We run gait therapy for people recovering from stroke or partial spinal cord injury, and we want our own powered leg for treadmill sessions.
Please design a right-leg exoskeleton, worn from pelvis to shoe, with a driven knee and a freely moving hip and ankle.

1. It fits wearers of 1.65 to 1.80 m and up to 70 kg. One therapist sets leg lengths, hip width and hip depth with hand tools.
2. Travel, with positive stops: hip 15° back, 100° forward and 30° sideways; knee 0 to 100°; ankle 15° up and 30° down.
3. The knee gives 15 N m through a 45-minute session and 24 N m for a few seconds, turns at up to 303°/s, and can raise a relaxed shank and foot of 4.3 kg to level. The motor is limited to 150 W.
4. Knee torque is resolved to 0.5 N m, and the knee yields a little to the wearer. Hip and ankle angles are recorded.
5. If power fails, the knee of a standing wearer must not fold.
6. A spasm of 70 N m at the knee or ankle, or a sideways push of 30 N at the foot, must break nothing.
7. Mass is at most 13 kg. The knee with its drive is at most 190 mm from inner to outer face.
8. Cuffs must not drag on the skin as the leg moves. Cloth and padding come off for washing.
9. We may later add a driven hip or ankle, and a left leg on the same pelvic frame. The knee drive must come off as a closed unit.
10. No battery or controller is worn. Our bench has a 24 V, 400 W supply.
11. We need five a year, at about €12,000 each in parts and shop time. A small machine shop builds them. We pay for no moulds or dies, and the shop can neither cut gear wheels nor grind threads.

---

## From body height and spasm to sizes and forces

A thigh is about 0.245 of body height and a shank 0.246, so these wearers need 404 to 441 mm and 406 to 443 mm. I start the links at 400 and 390 mm and let each out by 65 mm.

The cuffs sit 143 mm above the knee and 230 mm below it. At 15 N m they push with 105 N and 65 N; a 70 N m spasm makes that 490 N and 304 N. The leg lies inboard of the tubes, so these forces also twist the links: 490 N × 0.108 m = 53 N m at the thigh. 

## A knee that holds without power

At 303°/s (5.29 rad/s), 15 N m is 79 W. A planetary gear in line with the motor is efficient, but it needs a brake to hold a standing wearer. It is also too wide: 64 mm from the inner face to the outside of the spring, about 50 mm of gear and 82 mm of motor with encoder make 196 mm. A strain-wave gear is shorter, but it also needs the brake and strains the price.

I choose a single-start worm on a 150-tooth bronze wheel of module 1, with the motor lying rearward above the knee. The stack is then 169 mm. The price is friction. Running, the mesh gives an estimated 55%, so 0.0302 N m/A × 6 A × 150 × 0.55 = 15 N m at the motor's steady current. At full speed the motor would deliver 79 / 0.55 = 144 W, too near its 150 W to settle on an estimate.

At a crawl the mesh may give only 35%. Then 15 N m takes 9.5 A and the 24 N m peak takes 15.1 A. The bench drive is therefore a 15 A unit with a 30 A peak, set to 6 A steady and 16 A for 5 s, with a thermistor on the motor.

At 24 V the bare motor only just reaches the 7,575 rpm that 303°/s needs, and load slows it: at 6 A the hot winding, an estimated 0.42 Ω, takes 2.5 V. A step-up converter on the bench therefore feeds the drive with 30 V. The drive limits the knee to 303°/s and the motor's shaft to 150 W.

The worm locks at rest, where the mesh gives an estimated 35 to 41%: 2 − 1/0.41 = −0.44 is negative. At 55% it does not lock while running, since 2 − 1/0.55 = 0.18 is still positive. A relay on the bench therefore takes the motor off the drive and shorts it when the stop button is pressed, or when the supply or the drive fails.

## Measuring torque with a spring

A torque transducer is dear and stiff. I put a flat spring between wheel and output shaft instead: 125 mm across its ring, 8 mm thick, with three serpentine arms. It twists 8° at 15 N m, or 107 N m/rad. An output encoder of 2,000 counts resolves 0.18°, which is 0.34 N m. The motor's encoder gives the other end of the twist.

The arms are 1.2 to 3.1 mm wide, following their bending moment; the stress at 15 N m is an estimated 540 MPa, and 864 MPa at the peak. How many steps the milled arms last has to be worked out from the plate's fatigue strength, then tested. The spring is milled from plate already tempered, because quenching would warp the arms. At 13° a three-armed spider meets the heads of the spring's screws and relieves it. Beyond that the knee reads no torque.

## One hinge, used three times

Hip, knee and ankle share one housing, arm and axle. That makes batches of 15 instead of three kinds of five, and any joint can take a drive later. The outer face has a 37 mm pilot bore and six M5 threads on a 60 mm circle. Every axle has a 10 mm hexagon.

An 8 mm pin in an arc slot ends the travel. At 35 mm radius, 70 N m puts 2,000 N on it; over the 2.2 mm that the pin bears behind its chamfer, that is 114 MPa on the 6061 housing. The two 25 × 37 × 7 bearings have their centres only 10 mm apart, to keep the drum 21 mm thick. A spasm at the shank brings nearly 30 N m across the joint, or 3 kN per bearing, about all that this size bears.

## Lengths set without steps

Cross pins in rows of holes would weaken a thin tube and set the length in steps. A 22.2 mm tube sliding in a slit 25.4 mm tube, closed by band clamps, sets any length with a screwdriver. A clamp alone could let the joint axes twist out of line, so a 4 mm key in the outer wall runs in a blind keyway, whose ends also limit the travel. Fully let out, 59 mm of tube still overlaps.

## Cuffs that follow the leg

The wearer's knee axis wanders, so a fixed cuff would rub. Each cuff slides on a PTFE-lined bush between springs, 9 mm each way at the thigh and 15 mm at the shank. The twist would jam a plain key. A 10 mm steel bar through the tube carries two cam followers 50 mm apart instead: 53 N m / 0.05 m = 1,060 N each, against 1,420 N allowed. They run in a 7075 carrier, which resists denting better than 6061.

## A pelvis loaded on one side

About 8 kg of leg hangs 206 mm ahead of the bridge tube behind the back: 8 × 9.81 × 0.206 = 16 N m of twist. Because guide slots open that tube, its middle is 30 mm across with a 3.8 mm wall, turned down to 25.4 mm at the ends for the clamps. Sliders set the width by 35 mm a side, and slotted forks set the depth by 20 mm each way.

Sideways swing turns on the side tube. With the leg let out, 30 N at the foot is 36 N m. The pivot pin lies along the ends of two slots in 4 mm walls and bears on 2.1 mm of each behind its chamfers, at about 130 MPa. The left side ends in an empty drop tube.

## What five a year allows

Without moulds, most metal pieces are milled, turned or laser-cut, mostly from 6061. Belt blocks, hip plates and the thigh shell are sintered nylon. The wheel is bought with its bore finished to order. The shop cuts the worm, and its flanks are then hardened and polished instead of ground. Bearings, motor, encoders, band clamps, thigh wrap and shoe are bought.

## Cables, assembly and service

Motor leads, encoder ribbon and output encoder cable run to one plug on the floor. They can trip someone there, so they and the sensors' leads to the logger must leave overhead. Where a boom can stand at the clinic's treadmill, and how much slack the leg's swing needs from there, has to be worked out. Two ties on the motor take the pull of its leads and ribbon. Hip and ankle each hold a magnet and an angle board under a cap. These do not show the hip's sideways angle. Two tilt sensors with gyros are therefore glued on, one in front of the elbow that swings with the leg and one behind the frame's right corner; the logger takes the difference.

The drive is greased and closed on the bench. An adapter stays on the knee; the shaft's hexagon slides into the axle, an M6 screw draws in its last 6 mm as a light press, and four M5 screws go in from the inner side. A jack screw in the axle's M14 thread pushes the drive off. The links are built with their cuffs, then plugged into the joints and held by set screws.

## Check against the brief

- **Fit:** met; thigh 400 to 465 mm, shank 390 to 455 mm, with width and depth adjustable, all by screwdriver and 4 mm hexagon key. Whether one therapist manages it alone is to be tried. A foot is about 0.152 of body height, here 251 to 274 mm, and size 40 alone suits about 252 mm. The shoe is glued to its plate, so the leg comes with sizes 38, 40, 42 and 44, each on its own plate and peg, swapped at the ankle's two set screws. The model shows size 40.
- **Travel:** met; hip 20° back and 110° forward, 40° sideways, knee 0 to 100°, ankle 20° up and 35° down. At 110° the shank cuff would pass the motor by an estimated 3.6 mm only, so the knee stops at 100°. The estimated 18 mm this leaves can still crush a finger, which needs 25 mm. A guard must keep fingers out; its shape has to be worked out, since it must clear the motor's cables and a cuff that slides 15 mm each way. It must also keep hands off the motor, whose winding gives off 6² × 0.42 = 15 W at 6 A; how hot the can gets has to be worked out.
- **15 N m for a session:** missed at a crawl, else to be tested. While running it takes all of the steady 6 A, if the mesh does give 55%; long slow work would overheat the motor, and the drive then cuts back to 0.0302 × 6 × 150 × 0.35 = 9.5 N m. Is that enough? If not, the motor must be a thicker one with more torque, still within 150 W; a longer one could strike the shank cuff.
- **24 N m for seconds:** to be tested. From rest it may take 15.1 A of the 16 A allowed; if it takes more, that limit must rise, and the supply's load and the winding's heat be worked out again.
- **303°/s:** met by calculation, to be measured. At 24 V, 7,580 rpm / 150 gives it only without load. At 6 A it takes 24 + 6 × 0.42 = 26.5 V of the converter's 30 V.
- **Raising the shank:** to be tested. It needs an estimated 19 N m, or 23.5 N m let out, against a 24 N m peak. That leaves too little, so the parts at ankle and foot must be made lighter.
- **Motor limit:** met; a 24 N m peak at full speed would exceed 150 W, so the drive caps the power there. The peak is then to be had up to 150 × 0.55 / 24 = 3.4 rad/s, or 197°/s. Whether 15 N m at full speed, an estimated 144 W, stays under that cap is to be tested.
- **Torque reading and yield:** resolution met under load, 0.34 N m, and 8° of yield at 15 N m. Each spring needs calibration. Near zero torque it is missed: the worm's backlash blurs the reading by 0.15 / 75 × 107 = 0.21 N m, together 0.55 N m. An output encoder of 1,000 lines instead of 500 would make that 0.38 N m.
- **Hip and ankle angles:** measured by the two angle boards and, for the hip's sideways angle, by the two tilt sensors, whose accuracy in walking is to be tested. A logger on the bench has to record them.
- **Power failure:** at rest the worm locks, and the knee gives by the spring's 13° at most. Stopping from motion is to be tested, and so is whether shocks make the worm creep; if they do, the motor needs a brake. The same lock means that an unpowered knee cannot be bent by hand beyond its spring. A second contact of the relay therefore opens the treadmill's emergency stop circuit, so that the belt does not run on under the locked leg.
- **70 N m spasm:** to be tested. There is no slip clutch, so the worm wheel's teeth take 70 / 0.075 = 933 N; the stress at their roots has to be worked out. The joint bearings are at their limit, and the lugs' set screws, which hold the links' twist on small flats, are the other weak spot. The bearings must therefore stand further apart, and pins through lug and tube must take the twist.
- **30 N at the foot:** to be tested. The pivot bears it at about 130 MPa, but with the leg let out the hip's bearings see 30 × 1.03 = 31 N m, again their limit, and the corner's set screws take the twist on small flats. Both need the same changes.
- **Mass:** budget 11 kg; the pieces add up to an estimated 11.8 kg. Whether the 1.2 kg left below 13 kg covers the guard and the stronger joints has to be worked out. To be weighed.
- **Knee width:** met, 169 mm; the wider-set bearings may add 21 mm at most.
- **Skin drag:** to be tested on wearers.
- **Washing:** met. Belt, hip pads and thigh wrap come off. Glue and rivets would keep the rest on, so the shank liner is backed with loop cloth and sits on hook tape, and screws hold the shank and shoulder straps.
- **Later additions:** the joint faces are ready, but the frame's left corner must be load-tested first, and a left leg needs mirrored joint housings, arms and link tubes, and a mirrored case if its knee is driven. The closed knee drive comes off: met.
- **No battery or controller worn:** met. Behind the converter, 16 A at 30 V would be 480 W, over the bench supply's 400 W. The power cap holds this down: 150 W at the shaft and 16² × 0.42 = 108 W of heat in the winding, at an estimated 85% for drive and converter, draw 303 W.
- **Shop's limits:** met; no moulds or dies, a bought wheel, and a worm whose thread is not ground.
- **Price:** not costed; parts and shop time must be added up against the €12,000 before release. The worm set, the spring in place of a transducer, the shared joints and the plain tube serve it.

## Next

The model below has neither the guard nor the overhead cables yet, nor the wider-set bearings, the lug pins, the finer encoder and the lighter foot.

1. These changes and the costing, then the tests of spasm, foot push, worm creep and stopping from motion, treadmill included: these hold up its release.
2. The clinic's answer on slow work.

design.py (build123d, millimetres) builds the pieces and their assembly, and ends with product, the parts list, where each made piece names the folder of its shop programs. Its other words: bodies: what moves as one, the first standing still; joins: how the copies of a body hold; joints: a tree, each at 0 in the pose drawn; after: joints that move first; holds_by: the pair that keeps a setting, or hand, or load; lifted: off the floor for this move; stops: copies that meet at the end of a range; couples: gears, screws, belts and cables; springs: their two ends; cables: drawn only; order: each copy with the way it comes from, and how far; show: about six seconds of the product at work; stands: false if it is held, hung or bolted down; mounted: what a wall, door or bench holds; flexes: a piece that bends as the hinge; slings: cloth or cord fast to two bodies; yearly: how many are made in a year; spec: the ratings, loads, sizes and flows of such a product; drives: what moves each axis; tools: tool points with their payload. Part 1 of 4:

FILE: design.py
"""Modular lower-limb exoskeleton, right leg: free hip and ankle, series elastic worm drive at the knee."""

import math
from functools import cache

from build123d import *


# ---- Skeleton: x to the wearer's left, y to the rear, z up
LEG_X, ANKLE_Z = -200, 110
SHANK, THIGH, DROP = 390, 400, 146
KNEE_Z = ANKLE_Z + SHANK
HIP_Z = KNEE_Z + THIGH
SIDE_Z = HIP_Z + DROP
HALF_PELVIS = 198
PELVIS_ROLL = 2.5
PIVOT_SWING = 40  # as far as a hip opens sideways, so that side steps never reach the stop
HIP_RANGE, KNEE_RANGE, ANKLE_RANGE = (-20, 110), (-100, 0), (-35, 20)  # forward is positive

# ---- Standard sizes (ISO 261, 273, 4762, 10642, 7380, 10511, 7089, 7093)
LEAD_IN = 0.5
PITCH = {3: 0.5, 4: 0.7, 5: 0.8, 6: 1}
CLEAR = {3: 3.4, 4: 4.5, 5: 5.5}
CAP_HEAD = {3: (5.5, 2.5), 4: (7, 3), 5: (8.5, 4), 6: (10, 5)}  # diameter, key
SUNK_HEAD = {3: (6.72, 2), 4: (8.96, 2.5), 5: (11.2, 3)}
BUTTON_HEAD = {3: (5.7, 1.65, 2), 4: (7.6, 2.2, 2.5)}  # diameter, height, key
WASHER = {3: (3.2, 9, 0.8), 4: (4.3, 12, 1), 5: (5.3, 10, 1), 6: (6.4, 12, 1.6)}  # bore, outside, thickness
LOCK_NUT = {4: (7, 3.2, 6.6, 5), 5: (8, 4.7, 7.5, 6.2)}  # flats, height, collar, overall
CLINCH_SHANK, CLINCH_BODY = (6.4, 0.9), (8.7, 2)  # M5: diameter, height
B6805, B688, B608, B3203 = (25, 37, 7), (8, 16, 5), (8, 22, 7), (17, 40, 17.5)  # bore, outside, width
SEAT_PRESS = 0.01  # N7, for the worm's rear bearing, which no cap holds in; the other seats are H7
PIN_PRESS, GLUE_PLAY = 0.02, 0.04
RIVET_D, RIVET_HOLE = 4, 4.1

# ---- Free joint: z runs outward along the axis from the middle of the link, y up, x forward
DRUM_D = 85
LUG_W, LUG_T = 32, 30
FACE_Z = LUG_T / 2
UPPER_REACH, LOWER_REACH = 86, 88
UPPER_FLARE, LOWER_FLARE = 6.5, 12
JOINT_GAP = 1.5
DRUM_Z = -6
DISC_Z = DRUM_Z - JOINT_GAP
SOCKET_D, SOCKET_DEPTH = 22, 24
SET_SCREWS = (8, 18)  # from the mouth of a socket
WINDOW, WINDOW_Y, WINDOW_R = (18, 14, 18), -55, 3.5
SEAT_Z, SEAT_LIP_D, SPACER_T = -4, 33.5, 3
PILOT_Z = SEAT_Z + 2 * B6805[2] + SPACER_T
MODULE_R, MODULE_SCREWS, MODULE_TAP, MODULE_DOWEL = 30, 6, 12, 4
STOP_R, STOP_D, STOP_SLOT, STOP_DEPTH = 35, 8, 8.4, 4  # for 70 N m from the wearer
STOPS = {"hip": (45, HIP_RANGE), "knee": (285, KNEE_RANGE), "ankle": (340, ANKLE_RANGE)}  # pin's angle, travel
FLANGE_D, FLANGE_T, FLANGE_R, FLANGE_SCREWS = 82, 3, 35, 6
AXLE_BOSS_D, AXLE_BORE, AXLE_HEX, HEX_Z = 29, 12.5, 10, -5
JACK_D, JACK_PITCH, JACK_DEPTH = 14, 1.5, 9  # takes the screw that pushes an actuator off
RETAINER_D, RETAINER_T, RETAINER_R = 30, 3, 9.8
MAGNET = (6, 2.5)  # magnetised across its diameter: 42 mT on the sensor's Hall circle, which asks 30 to 70
MAGNET_POCKET, MAGNET_Z = MAGNET[0] + 0.1, RETAINER_T - MAGNET[1]

# ---- Angle sensor module
POD_WALL, POD_FLOOR, POD_LID = 2.5, 4, 3
BOARD_D, BOARD_T, BOARD_R = 49, 1.6, 20.5
PILLAR_L = 30
BOARD_Z = FACE_Z + POD_FLOOR
LID_Z = BOARD_Z + BOARD_T + PILLAR_L
POD_Z = LID_Z + POD_LID
PORT_D, PORT_Z, PORTS = 8, 43, (0, 80)
TAPE_Z, TAPE_W = 22, 15

# ---- Telescopic links: 7/8 inch tube slides in 1 inch tube
INNER_D, INNER_WALL, OUTER_D, OUTER_WALL = 22.2, 4, 25.4, 1.5  # the inner wall bears the set screws
SPIGOT_PLAY, FLAT_DEPTH, FLAT_W = 0.05, 1, 6
STUB_OUT, STUB_PAST_KEY, SLIDER_OUT = 47, 12, 125
END_GAP = 1
THIGH_TUBE = THIGH - UPPER_REACH - LOWER_REACH - 2 * END_GAP
SHANK_TUBE = SHANK - UPPER_REACH - LOWER_REACH - 2 * END_GAP
SLIT, THIGH_SLIT = (2, 24), (4, 55)  # width, length
SLIT_TURN = 45  # the links' slits face forward and inward
# A parallel key, DIN 6885 A, takes each slider's twist. In thigh and shank it sits in the outer tube's wall, under the band clamp, and runs in a blind keyway
GUIDE_W, GUIDE_L, GUIDE_SEAT, GUIDE_SLOT = 4, 22, 2.6, 4.1
GUIDE_AT, GUIDE_TURN = 17, 180  # from the outer tube's end, and round from its slit
ADJUST = 65  # for wearers of 1.63 to 1.85 m
GUIDE_FLOOR, GUIDE_SEAT_W = INNER_D / 2 - GUIDE_SEAT, GUIDE_W - 0.03  # P9
KEYWAY_FLOOR = GUIDE_FLOOR - 0.2
BAND_W, BAND_T, BAND_PITCH, BAND_END = 9, 0.7, 12, 2

# ---- Pelvic frame: origin midway between the side tubes
BLOCK_W, BLOCK_L, ELBOW_H = 32, 60, 30
ELBOW_SOCKET, ELBOW_DEPTH, ELBOW_BOLTS = 25, 24, (6, 18)
ELBOW_REAR = BLOCK_L - BLOCK_W / 2
SIDE_TUBE_END = 95
PIVOT_Y, PIVOT_PIN, PIVOT_SLOT_W = 54, (8, 20), 8.2
PLUG_D, PLUG_NOSE, PLUG_PAST_PIN = 22.1, 13.8, 10
BRIDGE_Y = 206
CORNER_Y = BRIDGE_Y - ELBOW_REAR
ARM_END_Y = ELBOW_REAR - 2
REAR_ARM_OUT = CORNER_Y - ARM_END_Y
DROP_TUBE = DROP - UPPER_REACH - END_GAP - ELBOW_H / 2 + ELBOW_DEPTH
SIDE_TUBE = SIDE_TUBE_END - ELBOW_REAR + ELBOW_DEPTH
BRIDGE_SPAN = 2 * HALF_PELVIS - BLOCK_W
BRIDGE_TUBE = BRIDGE_SPAN - 2 * END_GAP
WIDTH_ADJUST, DEPTH_ADJUST, DROP_ADJUST = 35, 20, 15  # each side outward, both ways fore and aft, downward
BRIDGE_D, BRIDGE_NECK, BRIDGE_RAMP = 30, 40, 4  # a heavy tube, which the leg's weight twists; its ends are turned down for the clamps
DROP_GUIDE_AT, BRIDGE_GUIDE_AT = 33, 110
BELT_BLOCK, BELT_BLOCK_Y, BELT_BLOCK_TILT, BELT_BOLT_Z = (52, 42, 68), 122, 19, 24
BLOCK_SCREW_SEAT, BLOCK_SCREW_L = 20, 30
RING_D, RING_T, RING_NECK, RING_L = 40, 5, 28, 14
HIP_PLATE, HIP_PLATE_RISE, PLATE_HOOK = (96, 76, 5), 7, (90, 30)
BACK_PLATE_T = 4
SADDLE_X, SADDLE_T, SADDLE_H, SADDLE_Y, SADDLE_SLIT, SADDLE_SCREW_Y = 34, 12, 60, (-19, 27), 3, 21
SADDLE_BOLT = (23, 8)  # one bolt so far above and ahead of the bridge, the other below and behind
FORK_T, FORK_H, FORK_L, FORK_BEND, FORK_FOOT, FORK_GAP, FORK_RIVET = 4, 68, 90, 6, 16, BRIDGE_D + 1, (24, 24)

# ---- Belt and harness
BELT_T, BELT_Z = 5, (-18, 120)
BELT_HALF, BELT_FRONT, BELT_REAR = 133, -100, 146  # to the middle of the cloth; the hip's axis lies at the wearer's mid-depth
BELT_FRONT_R, BELT_REAR_R = 95, 50
BELT_FLAT = BELT_HALF - BELT_FRONT_R
BELT_DIP, BELT_END_R = 24, 30
HOOK_T, BELT_HOOK, BELT_HOOK_X = 1.5, (64, 80), -4  # hook tape, pressed into the loop face that belt and straps have
UNDERLAP_Y = 60  # the left half runs on inside the right one to here: girths to 1.08 m close on the whole tape
BELT_LAP = BELT_FRONT - BELT_T - HOOK_T  # the right half laps over the left
LUMBAR_PAD, LUMBAR_HOLE = (150, 130, 20), 15  # the holes lie over the belt's screws
BACK_Y = BELT_REAR + BELT_T / 2
PAD_Y, PAD_SLICE, PAD_SLICES, COVER_T, PAD_MOUTH = 62, 25, 4, 1.5, 50
PAD_L = PAD_SLICE * PAD_SLICES + 2 * COVER_T
WING_T, WING_Z, WING_HOOK = 3, (8, 68), 45  # the hook tape's length, in degrees round the belt
TAB_Z, TAB_RISE, TAB_H, TAB_T, TAB_ARC = 16, 14, 40, 3, (13, 68)
TAB_BEAD = (2.5, 0.8)  # width and height of the bead round a tab and its finger hole
SHOULDER_X, SHOULDER_W, SHOULDER_TOP, SHOULDER_ENDS = 96, 55, 450, (130, 280)
CHEST_Y, CHEST_Z, WEB_W, WEB_T = -100, 301, 20, 1.5
BUCKLE_X, BUCKLE_L, BUCKLE_BAR, BUCKLE_PARTING = -26, 56, 22, 8
HANGER_X, REAR_HANGER_X, HANGER_T, HANGER_LAP = (-122, -47), (-128, -80), 2, 25

# ---- Cuffs: x from the tube toward the wearer's leg
CARRIER_R, CARRIER_H, CARRIER_SCREWS, CARRIER_TAP = 39, 40, (30, 18), 10
CARRIER_FLAT = CARRIER_R * math.cos(math.radians(45))
BUSH_D, BUSH_HEAD_D, BUSH_BORE, BUSH_Z = 40, 42, 35, (-24, 28)
BUSH_GROOVE, CIRCLIP_BORE, CIRCLIP_T = (CARRIER_H / 2, CARRIER_H / 2 + 1.85), 39.5, 1.75  # DIN 471, 42 x 1.75
LINER_BORE, LIP_D, LIP_Z = 25.7, 26.2, (21, 23)
# A cross bar through tube and stub, with a cam follower on each end, keeps a cuff from turning. 70 N m from the wearer at the knee twists the thigh's
# with 53 N m: 1,060 N on a follower, which bears 1,420, 140 MPa in the bar, and 600 MPa on the 7075 track, which dents from 840
KEY, KEY_EDGE, KEY_Z, KEY_SLOT = (10, 40), 0.3, -3, 12
ROLLER_D, ROLLER_W, ROLLER_SHOULDER, STUD_D, STUD_L, STUD_PLAIN = 13, 9, (9.7, 0.5), 5, 13, 5.5  # cam follower CF5
TRACK, TRACK_R = (ROLLER_D + 0.1, 68), 4.1
THIGH_CUFF_Z, THIGH_CUFF_TURN, THIGH_SLIDE = 643, 15, 9
SHANK_CUFF_Z, SHANK_CUFF_TURN, SHANK_SLIDE = 270, 18, 15  # set low enough to pass the motor at full flexion
COIL_D = 33.5
UPPER_COIL, LOWER_COIL = (64, 82, 2.5, 6), (36, 55, 2.3, 4)  # fitted and free length, wire, turns; each about 2 N/mm
SLEEVE_D, SLEEVE_FLANGE = 28, 2
WAVE_D, WAVE_BORE, WAVE_L = 33.5, 28.5, 18
SEAT_D = 36
COLLAR_D, COLLAR_H, COLLAR_RECESS = 44, 18, 8
FRAME_WALL, FRAME_Z, FRAME_BACK = 7.5, (1, 17), 6
SHELL_T, SHELL_Z, SHELL_R, SHELL_FLAT, SHELL_WRAP, SHELL_END = 3, (-36, 59), 41, 24, 125, 27  # 140 MPa under 70 N m from the wearer at the knee
SHELL_X = CARRIER_FLAT + FRAME_BACK + SHELL_T / 2
SHELL_SCREWS, SHELL_SLOT, LINER_T, LINER_PROUD, LINER_HOOK = (-12, 13), 8, 10, 8, (46, 88)
SHANK_STRAP_W, STRAP_T, CALF_R, TAIL_END, TAIL_DROP = 40, 1.5, 40, (155, -70), 34
BACKING_T, BACKING_Z = 2, (-36, 48)
THIGH_X, THIGH_R, THIGH_TAPER = 111.5, 73, 5
THIGH_SHELL_T, THIGH_SHELL_Z, THIGH_SHELL_W = 3, (-81, 87), 116
WRAP_T, WRAP_Z, WRAP_RIM = 5, (-88, 150), (119, 16)  # the rim's height at the middle, and its slope up toward the inner side
LOOP_Z, LOOP_ANGLE, LOOP_H, LOOP_T, LOOP_RIVET, LOOP_BAR = (33, -33), 35, 62, 3, -12, (21, 30)
THIGH_STRAP_W = 50
SHANK_HOOK, THIGH_HOOK = (5, 36), (-63, 42)  # middle and length of the hook tapes, in degrees round the leg
WRAP_HOOK = (80, 140)

# ---- Knee actuator, in the knee's frame
CASE_D, CASE_BORE, CASE_DEPTH = 170, 165, 66
ADAPTER_D, ADAPTER_BOSS, ADAPTER_BORE = 76, 16, 13
MOUNT_SQUARE, MOUNT_CORNER, MOUNT_T, MOUNT_R = 86, 8, 4.5, 50  # the adapter's flange; its screws stand clear of the knee's drum
COVER_Z, CASE_Z, CASE_TOP, CASE_FLOOR = 21, 23, 64, 2.5
BOSS_D, BOSS_Z, BOSS_INNER, BOSS_R = 56, 79, 55, 23.5
CAP_Z = COVER_Z + CASE_DEPTH
CASE_SCREW_R, CASE_SCREW_ANGLES, CASE_BOSS_R = 81, (20, 160, 205, 250, 290, 335), 3.5
CASE_DOWEL = (3, 8)  # two of them centre the case on the cover
BOX_HALF, BOX_TOP, BOX_ROOM = 58, 104, (-46, 33, 97)
BOX_SCREWS = ((-30, 100), (25, 100))
ROOM_FLAT = (79, 53)  # distance and angle of the flat that leaves a 3 mm wall behind the recess for the worm's support
WHEEL_Z, SPRING_T = 38, 8
MODULE, TEETH, WORM_D, BACKLASH = 1, 150, 17, 0.1
WHEEL_D, REGISTER_D, REGISTER_H, HOB_OVERSIZE = 153, 147, 2, 1.5  # the larger hob crowns the flanks
LEAD = math.pi * MODULE
LEAD_ANGLE = math.degrees(math.atan(MODULE / WORM_D))
WORM_Y, WORM_Z = (TEETH * MODULE + WORM_D) / 2, WHEEL_Z + SPRING_T / 2
WORM_L, WORM_SHANK = 32, 14
FK8_SQUARE, FK8_FLANGE, FK8_L, FK8_PILOT, FK8_R, FK8_NUT = 35, 9, 23, 28, 17.5, 6.5  # FK8 support unit
RING_SCREW_R, RING_SCREWS = 67, 6
SPRING_R, SPRING_BORE_R, HUB_R, ROOT_FILLET = 62.5, 52.5, 15, 6
RUN_ANGLE, INNER_BEND, OUTER_BEND = 16.2, 3.1, 6.1  # to the middle of the arm; leaves 2 mm for a cutter between loops and ring
# The arms' width follows their bending moment: 107 N m/rad, and 540 MPa at the rated torque
ARM_WIDTHS = (3.1, 1.25, 2.1, 2.05, 1.9, 1.85, 2.3, 2.5)  # at the hub, in the six bends, at the ring
ARM_WAISTS = (1.85, 1.2, 1.2, 1.2, 1.2, 1.2, 1.45)  # midway along the seven runs
EAR_R, EAR_W, EAR_HOLE_R, EAR_ANGLES = 69, 25, 58.5, (90, 210, 330)
HUB_BORE, HUB_FLAT, HUB_PRESS = 12, 4.5, 0.03
DISC_D, DISC_RIM, DISC_WEB = 142, 5.5, 2.5
WHEEL_TOP = WHEEL_Z + SPRING_T
MAIN_Z = BOSS_Z - B3203[2]
HUB_BEARING_Z, HUB_END = WHEEL_TOP + DISC_RIM - DISC_WEB, 85.5
KNEE_TORQUE, KNEE_PEAK, SPRING_TWIST = 15, 24, 8  # N m, and the spring's degrees at the rated torque
SPRING_STOP = math.ceil(SPRING_TWIST * KNEE_PEAK / KNEE_TORQUE)
SPIDER_PRESS = 0.06
SPIDER_Z, SPIDER_T, SPIDER_HEX, SPIDER_HUB, SPIDER_ARM, SPIDER_SLOT, SPIDER_RIM = 33, 4, 16, 36, 16, 7.4, 4  # for 70 N m from the wearer
SHAFT_D, SHAFT_COLLAR, HEX_TIGHT_Z, HEX_PLAY, DRAW_TAP = 12, 21, 7, 0.04, 12
SPINDLE_D, SPINDLE_Z, SPINDLE_L = 4, 44, 55
STANDOFF_L, STANDOFF_BORE, STANDOFF_WALL, STANDOFF_WINDOW = 30, 38, 4, (14, 18)
ENCODER_Z = CAP_Z + STANDOFF_L
ENCODER_D, ENCODER_L, ENCODER_PILOT, ENCODER_R, ENCODER_FACET = 38, 34, 20, 15, 11
BRACKET_T, BRACKET_FACE, BRACKET_NOSE, MOTOR_X = 4, 5, 10, -90
BRACKET_SCREWS = [(x, z) for x in (-10, -24, -38) for z in (37, 51)]
MOTOR_D, MOTOR_L, MOTOR_PILOT, MOTOR_R, MOTOR_SHAFT = 40, 71, 15, 11, (6, 20)  # 150 W graphite-brush motor
LEAD_D, RIBBON_D, RIBBON_WAYS, TIE_W, TIE_T, TIES = 3, 1.3, 10, 4.8, 1.2, (8, 20)  # the ties, from the motor's rear face
COUPLING_X, COUPLING = -82, ((15, 22), (6, 6))  # diameter and length, bores
COUPLING_HUB, BELLOWS_BORE = 6.5, 9
THERMISTOR, THERMISTOR_Z, THERMISTOR_ANGLE = (2, 6, 3.5), 3.3, -125  # on the motor's can, from its rear face

# ---- Foot: origin on the floor, under the middle of the shoe for the shoe, under the ankle's axis for the plate
SHOE_X, SHOE_Y = -113, -25  # the ankle's axis passes through the wearer's ankle
TREAD_T, MIDSOLE_T, PLATE_T, INSOLE_T = 5, 12, 5, 6
PLATE_Z = TREAD_T + MIDSOLE_T
SOLE = ((0, -105, 48), (0, -64, 57), (1, 67, 44))  # toe, ball and heel circles
TOE_SPRING = (14, 5)
PLATE_X, PLATE_W = (-106, 29), 88
SHOE_SCREWS = [(x, y) for x in (-16, 16) for y in (-34, 0, 34)]  # from the middle of the plate
SOLE_PLATE, SOLE_PLATE_R = (52, PLATE_W, 3), 12
FOOTBED, FOOTBED_T = ((0, -106, 36), (0, -64, 45), (0, 74, 26)), 3  # toe, ball and heel circles
PEG_FLANGE, PEG_SCREW_R = (38, 5.5), 15.5  # for 70 N m from the wearer
UPPER = ((3, -148, 106, 55, 41), (19, -144, 108, 56, 43), (35, -112, 107, 52, 42), (51, -78, 105, 47, 40), (67, -50, 102, 43, 38),
         (83, -27, 100, 39, 36))  # z, front, rear, half widths at ball and heel
UPPER_T = 3
SHOE_STRAPS, SHOE_STRAP_W, SHOE_STRAP_LEAN, SHOE_LOOP_X = ((-95, 43), (-68, 57), (-41, 72)), 25, 24, 16  # y, z on the instep


# ======================================================================== shared features
def polar(r, angle):
    return r * math.cos(math.radians(angle)), r * math.sin(math.radians(angle))


def circle_of(r, count, start=0):
    return [polar(r, start + 360 * k / count) for k in range(count)]


def at_height(z, points, down=False):
    """Places on the level z; down turns them over, for features that enter from below."""
    return [Location((x, y, z), (180 * down, 0, 0)) for x, y in points]


def facing(origin, way):
    return Plane(origin, z_dir=way).location


def half_section(*points):
    """The section of a turned shape through (radius, z) corners; a third number chamfers that corner."""
    corners = []
    for before, p, after in zip(points[-1:] + points[:-1], points, points[1:] + points[:1]):
        for q in (before, after) if len(p) > 2 else ():
            k = p[2] / math.dist(p[:2], q[:2])
            corners.append((p[0] + (q[0] - p[0]) * k, p[1] + (q[1] - p[1]) * k))
        corners += [p] if len(p) == 2 else []
    with BuildSketch(Plane.XZ) as sketch:
        Polygon(*corners, align=None)
    return sketch.sketch


def turned(*points):
    with BuildPart() as part:
        revolve(half_section(*points), Axis.Z)
    return part.part


def ring(bore, outside, z0, z1, edge=0.0):
    c = (edge,) if edge else ()
    inner = c if bore else ()
    return turned((bore / 2, z0, *inner), (outside / 2, z0, *c), (outside / 2, z1, *c), (bore / 2, z1, *inner))


def drilled_depth(m, depth):
    return depth + 2.5 * PITCH[m]


@cache
def tapped(m, depth):
    """A blind tapped hole, down from z = 0."""
    core, deep = (m - PITCH[m]) / 2, drilled_depth(m, depth)
    return turned((0, 0), (m / 2, 0), (m / 2, -depth), (core, -depth), (core, -deep), (0, -deep - 0.6 * core))


@cache
def plain(d, depth):
    return ring(0, d, -depth, 0)


@cache
def seat(d, depth):
    """A bore with its lead-in, down from z = 0."""
    return turned((0, 0), (d / 2 + LEAD_IN, 0), (d / 2, -LEAD_IN), (d / 2, -depth), (0, -depth))


@cache
def countersunk(m, depth):
    head, shank = SUNK_HEAD[m][0] / 2, CLEAR[m] / 2
    return turned((0, 0), (head, 0), (shank, shank - head), (shank, -depth), (0, -depth))


def cut(tool, places):
    with Locations(*places):
        add(tool, mode=Mode.SUBTRACT)


def tangents(rounds, offset=0.0):
    """The straights of a run laid over circles (x, y, radius); it turns left round a positive radius, and 0 is an end. offset shifts it to the right."""
    straights = []
    for (x0, y0, r0), (x1, y1, r1) in zip(rounds, rounds[1:]):
        heading = math.atan2(y1 - y0, x1 - x0) - math.asin((r1 - r0) / math.hypot(x1 - x0, y1 - y0))
        nx, ny = math.sin(heading), -math.cos(heading)
        straights.append(((x0 + nx * (r0 + offset), y0 + ny * (r0 + offset)), (x1 + nx * (r1 + offset), y1 + ny * (r1 + offset))))
    return straights


def lay(rounds, offset=0.0):
    """Draws that run's lines and arcs."""
    straights = tangents(rounds, offset)
    for a, b in straights:
        Line(a, b)
    for (a, b), (c, _) in zip(straights, straights[1:]):
        TangentArc(b, c, tangent=(b[0] - a[0], b[1] - a[1]))
    return straights


def band(rounds, thickness, plane=Plane.XY):
    """The section of a bent strip whose middle follows the run."""
    with BuildSketch(plane) as sketch:
        with BuildLine():
            right, left = lay(rounds, thickness / 2), lay(rounds, -thickness / 2)
            Line(right[0][0], left[0][0])
            Line(right[-1][1], left[-1][1])
        make_face()
    return sketch.sketch


def hull(rounds, plane=Plane.XY):
    """The face inside a closed run."""
    with BuildSketch(plane) as sketch:
        with BuildLine():
            straights = lay([*rounds, rounds[0]])
            a, b = straights[-1]
            TangentArc(b, straights[0][0], tangent=(b[0] - a[0], b[1] - a[1]))
        make_face()
    return sketch.sketch


def flat_of(rounds, k):
    """The plane of a run's straight k: x along it from its start, y up, z to its right."""
    a, b = tangents(rounds)[k]
    along = (b[0] - a[0], b[1] - a[1], 0)
    return Plane((*a, 0), x_dir=along, z_dir=(along[1], -along[0], 0)), math.dist(a, b)


def other_side(rounds):
    return [(-x, y, -r) for x, y, r in rounds]


def round_off(plane, x, z_range, radius, depth, way=1):
    """Rounds the two corners of a strip that ends at x on that plane."""
    with BuildSketch(plane) as corners:
        with Locations((x, sum(z_range) / 2)):
            Rectangle(2 * radius, z_range[1] - z_range[0])
        with Locations((x - way * 2 * radius, sum(z_range) / 2)):
            RectangleRounded(4 * radius, z_range[1] - z_range[0], radius, mode=Mode.SUBTRACT)
    extrude(corners.sketch, depth, both=True, mode=Mode.SUBTRACT)


# ======================================================================== standard parts
def hex_socket(key, top, depth):
    with BuildSketch(Plane.XY.offset(top)) as socket:
        RegularPolygon(key / 2, 6, major_radius=False)
    extrude(socket.sketch, -depth, mode=Mode.SUBTRACT)


@cache
def make_cap_screw(m, length):
    head, key = CAP_HEAD[m]
    with BuildPart() as screw:
        revolve(half_section((0, -length), (m / 2, -length, 0.12 * m), (m / 2, 0), (head / 2, 0), (head / 2, m, 0.09 * m), (0, m)), Axis.Z)
        hex_socket(key, m, 0.55 * m)
    return screw.part


@cache
def make_sunk_screw(m, length):
    head, key = SUNK_HEAD[m]
    with BuildPart() as screw:
        revolve(half_section((0, -length), (m / 2, -length, 0.1 * m), (m / 2, (m - head) / 2), (head / 2, 0), (0, 0)), Axis.Z)
        hex_socket(key, 0, 0.44 * m)
    return screw.part


@cache
def make_set_screw(m, length):
    with BuildPart() as screw:
        revolve(half_section((0, -length), (m / 2, -length, 0.12 * m), (m / 2, 0), (0, 0)), Axis.Z)
        hex_socket(m / 2, 0, 0.39 * length)
    return screw.part


@cache
def make_button_screw(m, length):
    head, height, key = BUTTON_HEAD[m]
    with BuildPart() as screw:
        revolve(half_section((0, -length), (m / 2, -length, 0.12 * m), (m / 2, 0), (head / 2, 0), (head / 2, 0.16 * height), (0.44 * head, 0.48 * height),
                             (0.21 * head, height), (0, height)), Axis.Z)
        hex_socket(key, height, 0.6 * height)
    return screw.part


@cache
def make_washer(m):
    bore, outside, thickness = WASHER[m]
    return ring(bore, outside, 0, thickness)


@cache
def make_lock_nut(m):
    flats, height, collar, overall = LOCK_NUT[m]
    with BuildPart() as nut:
        with BuildSketch():
            RegularPolygon(flats / 2, 6, major_radius=False)
        extrude(amount=height)
        revolve(half_section((0, height), (collar / 2, height), (collar / 2, overall, 0.5), (0, overall)), Axis.Z)
        Hole(m / 2)
    return nut.part


def make_clinch_nut():
    (shank, depth), (body, height) = CLINCH_SHANK, CLINCH_BODY
    return turned((2.5, -depth), (shank / 2, -depth), (shank / 2, 0), (body / 2, 0), (body / 2, height), (2.5, height))


@cache
def make_rivet(grip):
    with BuildPart() as rivet:
        with BuildSketch(Plane.XZ):
            with BuildLine():
                Polyline((3.5, 0), (RIVET_D / 2, 0), (RIVET_D / 2, -grip), (3.5, -grip))
                RadiusArc((3.5, -grip), (0, -grip - 2.4), 3.76)
                Line((0, -grip - 2.4), (0, 2.4))
                RadiusArc((0, 2.4), (3.5, 0), 3.76)
            make_face()
        revolve(axis=Axis.Z)
    return rivet.part


@cache
def make_dowel(d, length):
    return ring(0, d, 0, length, d / 10)


@cache
def make_inner_ring(size):
    bore, outside, width = size
    return ring(bore, bore + 0.32 * (outside - bore), 0, width)


@cache
def make_outer_ring(size):
    bore, outside, width = size
    return turned((bore / 2 + 0.16 * (outside - bore) + 0.1, 0.3), (outside / 2 - 0.16 * (outside - bore), 0.3), (outside / 2 - 0.16 * (outside - bore), 0),
                  (outside / 2, 0), (outside / 2, width),
                  (outside / 2 - 0.16 * (outside - bore), width), (outside / 2 - 0.16 * (outside - bore), width - 0.3),
                  (bore / 2 + 0.16 * (outside - bore) + 0.1, width - 0.3))


def clamp_axis(d):
    return Plane((d / 2 + BAND_T + 4, 0, BAND_W / 2), x_dir=(1, 0, 0), z_dir=(0, 1, 0)).location


def worm_drive_clamp(d):
    with BuildPart() as clamp:
        add(ring(d, d + 2 * BAND_T, 0, BAND_W))
        with Locations((d / 2 + 0.1, 0, 0)):
            Box(4.6, 16, BAND_W, align=(Align.MIN, Align.CENTER, Align.MIN))
        with Locations(clamp_axis(d)):
            Cylinder(4.4, 16)
            Cylinder(3.2, 16, mode=Mode.SUBTRACT)
    return clamp.part


def make_band_clamp():
    return worm_drive_clamp(OUTER_D)


def make_arm_clamp():
    return worm_drive_clamp(INNER_D)


def make_clamp_screw():
    with BuildPart() as screw:
        revolve(half_section((0, -10), (3.2, -10, 0.8), (3.2, 8), (4.4, 8), (4.4, 16, 1.2), (0, 16)), Axis.Z)
        with Locations((0, 0, 16)):
            Box(10, 1.2, 3.6, mode=Mode.SUBTRACT)
    return screw.part


# ======================================================================== free joints
def joint_half(reach, flare, z0, z1):
    """A drum from z0 to z1, and a full-width lug that ends at y = reach and clears the other half."""
    way = math.copysign(1, reach)
    with BuildSketch(Plane.XY.offset(-FACE_Z)) as outline:
        Circle(DRUM_D / 2)
        with Locations((0, reach / 2)):
            Rectangle(LUG_W, abs(reach))
        fillet([v for v in outline.vertices() if abs(abs(v.X) - LUG_W / 2) < 0.01 and way * v.Y < DRUM_D / 2], flare)
    extrude(outline.sketch, LUG_T)
    add(ring(0, DRUM_D + 2 * JOINT_GAP, *((-FACE_Z, z0) if way > 0 else (z1, FACE_Z))), mode=Mode.SUBTRACT)
    cut(seat(SOCKET_D, SOCKET_DEPTH), [facing((0, reach, 0), (0, way, 0))])
    cut(plain(5, LUG_W / 2), lug_screws(reach))


def lug_screws(reach):
    return [facing((LUG_W / 2, reach - math.copysign(s, reach), 0), (1, 0, 0)) for s in SET_SCREWS]


def stop_arc(angle, travel):
    """Start and end of a stop slot's centre line; the pin meets its ends after that travel."""
    slack = math.degrees((STOP_SLOT - STOP_D) / 2 / STOP_R)
    return angle + travel[0] + slack, angle + travel[1] - slack


MODULE_HOLES = circle_of(MODULE_R, MODULE_SCREWS)
DOWEL_HOLE = polar(MODULE_R, 90)
FLANGE_HOLES = circle_of(FLANGE_R, FLANGE_SCREWS)
RETAINER_HOLES = circle_of(RETAINER_R, 3, 30)
BOARD_HOLES = circle_of(BOARD_R, 3, 30)


def make_joint_housing():
    """The upper half of a joint. Its outer face takes any module; one stop slot for each of the three joints."""
    with BuildPart() as housing:
        joint_half(UPPER_REACH, UPPER_FLARE, DRUM_Z, FACE_Z)
        cut(seat(B6805[1], FACE_Z - SEAT_Z), [Pos(0, 0, FACE_Z)])
        Hole(SEAT_LIP_D / 2)
        cut(tapped(5, MODULE_TAP), at_height(FACE_Z, MODULE_HOLES))
        cut(plain(MODULE_DOWEL, 6), at_height(FACE_Z, [DOWEL_HOLE]))
        with BuildSketch(Plane.XY.offset(DRUM_Z)):
            for start, end in (stop_arc(*stop) for stop in STOPS.values()):
                SlotArc(Edge.make_circle(STOP_R, start_angle=start, end_angle=end), STOP_SLOT)
        extrude(amount=STOP_DEPTH, mode=Mode.SUBTRACT)
    return housing.part


def make_joint_arm():
    """The lower half of a joint; the stop pin goes into the hole of its joint."""
    with BuildPart() as arm:
        joint_half(-LOWER_REACH, LOWER_FLARE, -FACE_Z, DISC_Z)
        cut(seat(AXLE_BOSS_D, FACE_Z + DISC_Z), at_height(-FACE_Z, [(0, 0)], down=True))
        cut(plain(3, FACE_Z + DISC_Z), at_height(DISC_Z, FLANGE_HOLES))
        cut(plain(STOP_D, FACE_Z + DISC_Z), at_height(DISC_Z, [polar(STOP_R, angle) for angle, _ in STOPS.values()]))
        with BuildSketch(Plane.XY.offset(FACE_Z)):
            with Locations((0, WINDOW_Y)):
                RectangleRounded(*WINDOW[:2], WINDOW_R)
        extrude(amount=-WINDOW[2], mode=Mode.SUBTRACT)
    return arm.part


AXLE_END = PILOT_Z - 0.2  # short of the bearing's face, so that the retainer clamps the rings


def make_joint_axle():
    """Flange and hollow axle in one; the hexagon takes an actuator's output shaft, and the hollow its draw screw or a jack screw."""
    back = -FACE_Z - FLANGE_T
    with BuildPart() as axle:
        revolve(half_section((JACK_D / 2, back, LEAD_IN), (FLANGE_D / 2, back, LEAD_IN), (FLANGE_D / 2, -FACE_Z), (AXLE_BOSS_D / 2 - 0.02, -FACE_Z),
                             (AXLE_BOSS_D / 2 - 0.02, SEAT_Z, 0.3), (B6805[0] / 2, SEAT_Z),
                             (B6805[0] / 2, AXLE_END, LEAD_IN), (0, AXLE_END), (0, HEX_Z), (AXLE_BORE / 2, HEX_Z),
                             (AXLE_BORE / 2, back + JACK_DEPTH), (JACK_D / 2, back + JACK_DEPTH)), Axis.Z)
        hex_socket(AXLE_HEX, AXLE_END, AXLE_END - HEX_Z)
        cut(seat(AXLE_HEX - 0.1, 1), [Pos(0, 0, AXLE_END)])
        cut(countersunk(3, FLANGE_T), at_height(back, FLANGE_HOLES, down=True))
        cut(tapped(3, 8), at_height(AXLE_END, RETAINER_HOLES))
    return axle.part


def make_inner_spacer():
    return ring(B6805[0] + 0.1, AXLE_BOSS_D - 0.4, 0, SPACER_T, 0.3)


def make_outer_spacer():
    return ring(SEAT_LIP_D, B6805[1] - 0.1, 0, SPACER_T, 0.3)


def make_retainer():
    with BuildPart() as retainer:
        add(ring(SHAFT_D + 0.1, RETAINER_D, 0, RETAINER_T, 0.3))
        cut(countersunk(3, RETAINER_T), at_height(RETAINER_T, RETAINER_HOLES))
    return retainer.part


def make_magnet_retainer():
    """The retainer of hip and ankle. Its pilot in the axle's hexagon centres the magnet under the sensor."""
    pilot, pocket = (AXLE_HEX - HEX_PLAY) / 2, MAGNET_POCKET / 2
    with BuildPart() as retainer:
        revolve(half_section((0, -2), (pilot, -2, 0.3), (pilot, 0), (RETAINER_D / 2, 0, 0.3), (RETAINER_D / 2, RETAINER_T, 0.3), (pocket, RETAINER_T),
                             (pocket, MAGNET_Z), (0, MAGNET_Z)), Axis.Z)
        cut(countersunk(3, RETAINER_T), at_height(RETAINER_T, RETAINER_HOLES))
    return retainer.part


def module_holes(top):
    cut(plain(CLEAR[5], top - FACE_Z), at_height(top, MODULE_HOLES))
    cut(plain(MODULE_DOWEL + 0.1, top - FACE_Z), at_height(top, [DOWEL_HOLE]))


def port(angle):
    return Rot(0, 0, angle) * Plane((DRUM_D / 2, 0, PORT_Z), x_dir=(0, 0, 1), z_dir=(1, 0, 0)).location


def make_sensor_case():
    """Cup of the angle sensor; its pilot holds the joint's bearings in."""
    with BuildPart() as case:
        revolve(half_section((SEAT_LIP_D / 2, PILOT_Z), (B6805[1] / 2 - 0.02, PILOT_Z, 0.3), (B6805[1] / 2 - 0.02, FACE_Z), (DRUM_D / 2, FACE_Z, LEAD_IN),
                             (DRUM_D / 2, POD_Z, 0.8),
                             (DRUM_D / 2 - POD_WALL, POD_Z, 0.3), (DRUM_D / 2 - POD_WALL, BOARD_Z), (SEAT_LIP_D / 2, BOARD_Z)), Axis.Z)
        module_holes(BOARD_Z)
        cut(plain(3, POD_FLOOR), at_height(BOARD_Z, BOARD_HOLES))
        cut(plain(PORT_D, 2 * POD_WALL), [port(angle) for angle in PORTS])
    return case.part


def make_sensor_lid():
    with BuildPart() as lid:
        with BuildSketch():
            Circle(DRUM_D / 2 - POD_WALL - 0.25)
        extrude(amount=POD_LID)
        cut(countersunk(3, POD_LID), at_height(POD_LID, BOARD_HOLES))
    return lid.part


def make_sensor_board():
    with BuildPart() as board:
        with BuildSketch():
            Circle(BOARD_D / 2)
            with Locations(*BOARD_HOLES):
                Circle(1.6, mode=Mode.SUBTRACT)
        extrude(amount=BOARD_T)
    return board.part


def make_pillar():
    with BuildPart() as pillar:
        with BuildSketch():
            RegularPolygon(2.5, 6, major_radius=False)
        extrude(amount=PILLAR_L)
        add(plain(3, 5))
        cut(plain(3, 7), [Pos(0, 0, PILLAR_L)])
    return pillar.part


def port_neck():
    """Goes through a port; its lip catches behind the wall."""
    r, lip = PORT_D / 2, -POD_WALL - 0.4
    return turned((0, lip - 2), (r - 0.4, lip - 2), (r + 0.6, lip), (r, lip), (r, 0), (0, 0))


def make_port_plug():
    with BuildPart() as plug:
        revolve(half_section((0, 0), (9, 0), (9, 2.5, 1.5), (0, 2.5)), Axis.Z)
        add(port_neck())
    return plug.part


def make_sensor_socket():
    """The lead's moulded socket: it lies along the case, its neck in a port."""
    with BuildPart() as socket:
        with BuildSketch():
            with Locations((-7, 0)):
                RectangleRounded(38, 16, 4)
        extrude(amount=10)
        fillet(socket.edges().group_by(Axis.Z)[-1], 3)
        add(port_neck())
        with Locations((TAPE_Z + TAPE_W - PORT_Z, 0, 0)):
            Box(2 * TAPE_W, 16, 0.6, align=(Align.MAX, Align.CENTER, Align.CENTER), mode=Mode.SUBTRACT)
        cut(plain(4.5, 12), [Pos(0, 0, 6)])
        cut(plain(4.5, 18), [facing((0, -8, 5), (0, -1, 0)), facing((12, 0, 5), (1, 0, 0))])
    return socket.part


def make_tape():
    return ring(DRUM_D, DRUM_D + 0.6, TAPE_Z, TAPE_Z + TAPE_W)


def make_lead_plug():
    with BuildPart() as plug:
        Box(13, 8, 14, align=(Align.CENTER, Align.MIN, Align.CENTER))
        chamfer(plug.edges().filter_by(Axis.Z).group_by(Axis.Y)[-1], 1.5)
        with Locations((0, 8, -1)):
            Box(4, 3, 9)
        with Locations((0, 4, -7)):
            Box(10, 4, 8, mode=Mode.SUBTRACT)
    return plug.part


# ======================================================================== links
def spigot_flats(radius):
    with Locations(*[(radius - FLAT_DEPTH, 0, -s) for s in SET_SCREWS]):
        Box(2, SOCKET_D, FLAT_W, align=(Align.MIN, Align.CENTER, Align.CENTER), mode=Mode.SUBTRACT)


def tube_side(turn):
    """The plane through a tube's axis that faces that way: y along the tube, z outward."""
    return Plane.YZ.rotated((0, 0, turn))


def on_wall(z, turn):
    return facing((*polar(OUTER_D / 2, turn), z), (*polar(1, turn), 0))


def inner_tube(out):
    """z = 0 is the socket's mouth; the set screws bear on two flats toward +x."""
    bore, spigot = INNER_D / 2 - INNER_WALL, (SOCKET_D - SPIGOT_PLAY) / 2
    revolve(half_section((bore, -SOCKET_DEPTH), (spigot, -SOCKET_DEPTH, LEAD_IN), (spigot, 0.5), (INNER_D / 2, 0.5), (INNER_D / 2, out, LEAD_IN), (bore, out)), Axis.Z)
    spigot_flats(SOCKET_D / 2)


@cache
def make_guide_key():
    with BuildPart() as key:
        with BuildSketch():
            SlotOverall(GUIDE_L, GUIDE_W, rotation=90)
        extrude(amount=GUIDE_W)
    return key.part


def guide_place(turn, z, floor=GUIDE_FLOOR):
    return tube_side(turn).location * Pos(0, z, floor)


def guide_slot(z, travel):
    """Middle and length of the slot for a key that lies at z and moves by travel."""
    return z + travel / 2, GUIDE_L + abs(travel)


# A key's seat or a keyway: its turn, middle, length, width and floor
STUB_SEAT = (GUIDE_TURN, DROP_GUIDE_AT, GUIDE_L, GUIDE_SEAT_W, GUIDE_FLOOR)
BRIDGE_SEAT = (0, BRIDGE_GUIDE_AT, GUIDE_L, GUIDE_SEAT_W, GUIDE_FLOOR)
LINK_KEYWAY = (GUIDE_TURN - SLIT_TURN, *guide_slot(END_GAP + GUIDE_AT, ADJUST), GUIDE_SLOT, KEYWAY_FLOOR)


def keyed_tube(out, turn, z, length, width, floor):
    with BuildPart() as tube:
        inner_tube(out)
        with BuildSketch(Plane(guide_place(turn, z, floor))):
            SlotOverall(length, width, rotation=90)
        extrude(amount=GUIDE_W, mode=Mode.SUBTRACT)
    return tube.part


def make_stub_tube():
    """Carries the hip, and slides in the drop tube."""
    return keyed_tube(STUB_OUT, *STUB_SEAT)


def make_slider_tube():
    """Slides in the thigh's tube and the shank's; the keyway's ends stop it."""
    return keyed_tube(SLIDER_OUT, *LINK_KEYWAY)


def make_bridge_slider():
    """Slides in each end of the bridge."""
    return keyed_tube(SLIDER_OUT, *BRIDGE_SEAT)


KNEE_STUB_HOLE = on_wall(THIGH_CUFF_Z + KEY_Z - KNEE_Z - UPPER_REACH, THIGH_CUFF_TURN)
ANKLE_STUB_HOLE = on_wall(SHANK_CUFF_Z + KEY_Z - ANKLE_Z - UPPER_REACH, SHANK_CUFF_TURN)


def pinned_stub(key_hole):
    """Reaches up to the cuff's key, which passes both of its walls: 80 MPa on them at the thigh cuff's 53 N m."""
    with BuildPart() as tube:
        inner_tube(key_hole.position.Z + STUB_PAST_KEY)
        cut(plain(KEY[0], OUTER_D), [key_hole])
    return tube.part


def make_knee_stub():
    return pinned_stub(KNEE_STUB_HOLE)


def make_ankle_stub():
    return pinned_stub(ANKLE_STUB_HOLE)


BLOCK_HOLE = facing((0, INNER_D / 2, CORNER_Y - BELT_BLOCK_Y), (0, 1, 0))
PIVOT_AT = CORNER_Y - PIVOT_Y
PIVOT_BED = PIVOT_SWING - math.degrees((PIVOT_SLOT_W - PIVOT_PIN[0]) / PIVOT_PIN[1])  # the angle of the slots' ends


def make_rear_arm():
    """The pivot's pin swings in its two fan-shaped slots, whose round ends lie along the pin. The belt block's screw goes through both walls."""
    with BuildPart() as arm:
        inner_tube(REAR_ARM_OUT)
        with BuildSketch(Plane.XY.offset(PIVOT_AT)):
            with PolarLocations(0, 2):
                Polygon((0, 0), polar(INNER_D, -PIVOT_BED), polar(INNER_D, PIVOT_BED), align=None)
        extrude(amount=PIVOT_SLOT_W / 2, both=True, mode=Mode.SUBTRACT)
        for turn in (-PIVOT_BED, PIVOT_BED):
            cut(plain(PIVOT_SLOT_W, OUTER_D), [on_wall(PIVOT_AT, turn)])
        cut(plain(5, INNER_D), [BLOCK_HOLE])
    return arm.part


def wall_slot(z, length, width, turn=0):
    """A slot along one wall of an outer tube."""
    with BuildSketch(tube_side(turn)) as slot:
        with Locations((0, z)):
            SlotOverall(length, width, rotation=90)
    extrude(slot.sketch, OUTER_D, mode=Mode.SUBTRACT)


def clamp_slit(z, size=SLIT):
    """Opens at the tube's end at z."""
    wall_slot(z, 2 * size[1], size[0])


THIGH_TOP, SHANK_TOP = HIP_Z - LOWER_REACH - END_GAP, KNEE_Z - LOWER_REACH - END_GAP
THIGH_KEY_HOLE = on_wall(THIGH_TOP - THIGH_CUFF_Z - KEY_Z, SLIT_TURN - THIGH_CUFF_TURN)
SHANK_KEY_HOLE = on_wall(SHANK_TOP - SHANK_CUFF_Z - KEY_Z, SLIT_TURN - SHANK_CUFF_TURN)
BRIDGE_SLOTS = guide_slot(BRIDGE_GUIDE_AT - END_GAP, -WIDTH_ADJUST), guide_slot(BRIDGE_TUBE + END_GAP - BRIDGE_GUIDE_AT, WIDTH_ADJUST)

DROP_SLOT = guide_slot(DROP_TUBE + END_GAP - DROP_GUIDE_AT, DROP_ADJUST)


def outer_tube(length, key_hole, upper_slit):
    """Slit at both ends for the clamps; z = 0 is its upper end. The slider's key is pressed into the window, and the cuff's key through both walls."""
    with BuildPart() as tube:
        add(ring(OUTER_D - 2 * OUTER_WALL, OUTER_D, 0, length))
        clamp_slit(0, upper_slit)
        clamp_slit(length)
        wall_slot(GUIDE_AT, GUIDE_L, GUIDE_SEAT_W, GUIDE_TURN)
        cut(plain(KEY[0], OUTER_D), [key_hole])
    return tube.part


def make_thigh_tube():
    return outer_tube(THIGH_TUBE, THIGH_KEY_HOLE, THIGH_SLIT)


def make_shank_tube():
    return outer_tube(SHANK_TUBE, SHANK_KEY_HOLE, SLIT)


def make_bridge_tube():
    """Each corner's slider is clamped in one of its ends, and sets that side's width."""
    half = [(OUTER_D / 2 - OUTER_WALL, 0), (OUTER_D / 2, 0, LEAD_IN), (OUTER_D / 2, BRIDGE_NECK), (BRIDGE_D / 2, BRIDGE_NECK + BRIDGE_RAMP)]
    with BuildPart() as tube:
        revolve(half_section(*half, *[(r, BRIDGE_TUBE - z, *edge) for r, z, *edge in half[::-1]]), Axis.Z)
        for z, slot in zip((0, BRIDGE_TUBE), BRIDGE_SLOTS):
            clamp_slit(z)
            wall_slot(*slot, GUIDE_SLOT)
    return tube.part


def elbow_bolt_holes(d):
    return [facing((0, d / 2, ELBOW_DEPTH - s), (0, 1, 0)) for s in ELBOW_BOLTS]


def elbow_tube(length):
    """An outer tube that is bolted into the elbow; z = 0 is the socket's floor."""
    bore, spigot = OUTER_D / 2 - OUTER_WALL, (ELBOW_SOCKET - SPIGOT_PLAY) / 2
    revolve(half_section((bore, 0), (spigot, 0, LEAD_IN), (spigot, ELBOW_DEPTH + 0.5), (OUTER_D / 2, ELBOW_DEPTH + 0.5), (OUTER_D / 2, length), (bore, length)), Axis.Z)
    cut(plain(4.1, OUTER_D), elbow_bolt_holes(OUTER_D))
    clamp_slit(length)


def make_drop_tube():
    with BuildPart() as tube:
        elbow_tube(DROP_TUBE)
        wall_slot(*DROP_SLOT, GUIDE_SLOT, GUIDE_TURN)
    return tube.part


def make_side_tube():
    """Turns on the greased rear arm, and covers the pivot's pin."""
    with BuildPart() as tube:
        elbow_tube(SIDE_TUBE)
    return tube.part


PLUG_Y = ELBOW_REAR - ELBOW_DEPTH
PLUG_HOLE = facing((PLUG_NOSE / 2, 0, PIVOT_Y - PLUG_Y), (1, 0, 0))


def make_pivot_plug():
    """Lies in the side tube, on the elbow's two bolts. Its nose enters the rear arm, where its pin holds the leg on and ends the swing."""
    r, nose, shoulder, end = PLUG_D / 2, PLUG_NOSE / 2, ARM_END_Y - PLUG_Y - 0.5, PIVOT_Y - PLUG_Y + PLUG_PAST_PIN
    with BuildPart() as plug:
        revolve(half_section((0, 0), (r, 0, LEAD_IN), (r, shoulder, LEAD_IN), (nose, shoulder), (nose, end, LEAD_IN), (0, end)), Axis.Z)
        cut(plain(4.1, PLUG_D), elbow_bolt_holes(PLUG_D))
        cut(plain(PIVOT_PIN[0] - PIN_PRESS, PLUG_NOSE), [PLUG_HOLE])
    return plug.part


# ======================================================================== pelvic frame
ELBOW_HOLES = [(0, s - ELBOW_H / 2) for s in ELBOW_BOLTS] + [(ELBOW_REAR - s, 0) for s in ELBOW_BOLTS]
CORNER_HOLES = [(BLOCK_W / 2 - s, 0) for s in SET_SCREWS] + [(0, s - ELBOW_REAR) for s in SET_SCREWS]


def make_elbow():
    """Joins the drop tube (below) to the side tube (behind)."""
    with BuildPart() as elbow:
        with Locations((0, -BLOCK_W / 2, 0)):
            Box(BLOCK_W, BLOCK_L, ELBOW_H, align=(Align.CENTER, Align.MIN, Align.CENTER))
        cut(seat(ELBOW_SOCKET, ELBOW_DEPTH), [facing((0, 0, -ELBOW_H / 2), (0, 0, -1)), facing((0, ELBOW_REAR, 0), (0, 1, 0))])
        cut(plain(4.1, BLOCK_W), [facing((BLOCK_W / 2, y, z), (1, 0, 0)) for y, z in ELBOW_HOLES])
    return elbow.part


def corner(side):
    """Joins the rear arm (in front) to the bridge; side 1 has the bridge toward +x."""
    with BuildPart() as block:
        with Locations((0, BLOCK_W / 2, 0)):
            Box(BLOCK_W, BLOCK_L, BLOCK_W, align=(Align.CENTER, Align.MAX, Align.CENTER))
        cut(seat(SOCKET_D, SOCKET_DEPTH), [facing((side * BLOCK_W / 2, 0, 0), (side, 0, 0)), facing((0, -ELBOW_REAR, 0), (0, -1, 0))])
        cut(plain(5, BLOCK_W / 2), at_height(BLOCK_W / 2, [(side * x, y) for x, y in CORNER_HOLES]))
    return block.part


def make_right_corner():
    return corner(1)


def make_left_corner():
    return corner(-1)


BLOCK_SCREW = Rot(0, -BELT_BLOCK_TILT, 0) * facing((BLOCK_SCREW_SEAT, 0, 0), (1, 0, 0))


def make_belt_block():
    """Sits on the rear arm, pinned by a screw right through it, and carries the hip plate; +x is outward."""
    w, length, h = BELT_BLOCK
    with BuildPart() as block:
        Box(w, length, h)
        fillet(block.edges().filter_by(Axis.X), 6)
        chamfer(block.faces().sort_by(Axis.X)[-1].edges(), 2)
        cut(seat(RING_NECK, RING_L), [facing((0, s * length / 2, 0), (0, s, 0)) for s in (-1, 1)])
        cut(plain(INNER_D + 0.6, length), [facing((0, length / 2, 0), (0, 1, 0))])
        cut(plain(CLEAR[5], w), [facing((w / 2, 0, s * BELT_BOLT_Z), (1, 0, 0)) for s in (-1, 1)])
        cut(plain(CLEAR[5], BLOCK_SCREW_L + 3), [BLOCK_SCREW])
        cut(ring(0, 10, 0, w), [BLOCK_SCREW])
    return block.part


def make_block_ring():
    return turned((INNER_D / 2 + 0.05, -RING_L, LEAD_IN), (RING_NECK / 2 - 0.1, -RING_L, LEAD_IN), (RING_NECK / 2 - 0.1, 0), (RING_D / 2, 0),
                  (RING_D / 2, RING_T, 1), (INNER_D / 2 + 0.05, RING_T, LEAD_IN))


def make_hip_plate():
    """z = 0 lies on the belt block; x along the side tube, y up."""
    with BuildPart() as plate:
        with BuildSketch():
            with Locations((0, HIP_PLATE_RISE)):
                RectangleRounded(*HIP_PLATE[:2], 14)
        extrude(amount=HIP_PLATE[2])
        cut(countersunk(5, HIP_PLATE[2]), at_height(HIP_PLATE[2], [(0, -BELT_BOLT_Z), (0, BELT_BOLT_Z)]))
    return plate.part


def make_plate_hook_tape():
    """Stuck on a hip plate, between its bolts; the pad peels off it."""
    with BuildPart() as tape:
        with BuildSketch():
            Rectangle(*PLATE_HOOK)
        extrude(amount=HOOK_T)
    return tape.part


SADDLE_BORE = BRIDGE_D + 0.05
SADDLE_AXIS = BRIDGE_Y - BACK_Y - BACK_PLATE_T
SADDLE_HOLES = [(s * SADDLE_BOLT[0], -s * SADDLE_BOLT[1]) for s in (1, -1)]
SADDLE_JAWS = [facing((x, SADDLE_SCREW_Y, 0), (1, 0, 0)) for x in (SADDLE_H / 2, -SADDLE_SLIT / 2)]
SADDLE_TAP = 10
FORK_RIVETS = [(sx * FORK_RIVET[0], sz * FORK_RIVET[1]) for sx in (-1, 1) for sz in (-1, 1)]
BELT_SCREWS = [(sx * x, z) for sx in (-1, 1) for x, z in ((14, 50), (14, 95), (51, 5))]
SHOULDER_SCREWS = [(sx * SHOULDER_X + dx, SHOULDER_ENDS[0] + 20) for sx in (-1, 1) for dx in (-13, 13)]


def make_back_plate():
    """: carries the belt and the shoulder straps on the bridge. y is up, +z toward the wearer."""
    with BuildPart() as plate:
        with BuildSketch() as outline:
            half = [(58, -38), (58, 85), (SHOULDER_X + 32, 125), (SHOULDER_X + 32, 178)]
            Polygon(*half, *[(-x, y) for x, y in half[::-1]], align=None)
            fillet(outline.vertices(), 14)
            with Locations(*FORK_RIVETS):
                Circle(RIVET_HOLE / 2, mode=Mode.SUBTRACT)
            with Locations((0, 128)):
                SlotOverall(90, 36, mode=Mode.SUBTRACT)
        extrude(amount=BACK_PLATE_T)
        cut(plain(4, BACK_PLATE_T), at_height(BACK_PLATE_T, BELT_SCREWS + SHOULDER_SCREWS))
    return plate.part


FORK_X = SADDLE_X + (SADDLE_T + FORK_T) / 2
FORK_R = FORK_BEND + FORK_T / 2
FORK_RUN = [(FORK_FOOT, FORK_T / 2, 0), (FORK_X - FORK_R, FORK_T / 2 + FORK_R, FORK_R), (FORK_X, FORK_L, 0)]


def make_back_fork():
    """: riveted to the back plate, at y = 0. A saddle slides along its slots, and so sets the hip's axis fore and aft."""
    with BuildPart() as fork:
        extrude(band(FORK_RUN, FORK_T), FORK_H / 2, both=True)
        round_off(*flat_of(FORK_RUN, -1), (-FORK_H / 2, FORK_H / 2), 10, FORK_T)
        with BuildSketch(Plane.YZ.offset(FORK_X)):
            with Locations((FORK_L, 0)):
                SlotCenterToCenter(2 * (FORK_L - SADDLE_AXIS + DEPTH_ADJUST), FORK_GAP)
            with Locations(*[(SADDLE_AXIS, z) for z, _ in SADDLE_HOLES]):
                SlotOverall(2 * (DEPTH_ADJUST + SADDLE_BOLT[1]) + 5, CLEAR[5])
        extrude(amount=FORK_T, both=True, mode=Mode.SUBTRACT)
        cut(plain(RIVET_HOLE, FORK_T), [facing((x, FORK_T, z), (0, 1, 0)) for x, z in FORK_RIVETS if x > 0])
    return fork.part


def make_saddle():
    """: a slit clamp on the bridge, which lies along z. x is up; the screw behind the bridge draws the slit shut."""
    with BuildPart() as saddle:
        with BuildSketch():
            with Locations((0, sum(SADDLE_Y) / 2)):
                RectangleRounded(SADDLE_H, SADDLE_Y[1] - SADDLE_Y[0], 2)
            Circle(SADDLE_BORE / 2, mode=Mode.SUBTRACT)
            Rectangle(SADDLE_SLIT, SADDLE_Y[1], align=(Align.CENTER, Align.MIN), mode=Mode.SUBTRACT)
        extrude(amount=SADDLE_T / 2, both=True)
        cut(plain(CLEAR[4], SADDLE_H / 2), SADDLE_JAWS[:1])
        cut(tapped(4, SADDLE_TAP), SADDLE_JAWS[1:])
        cut(plain(5, SADDLE_T), at_height(SADDLE_T / 2, SADDLE_HOLES))
    return saddle.part
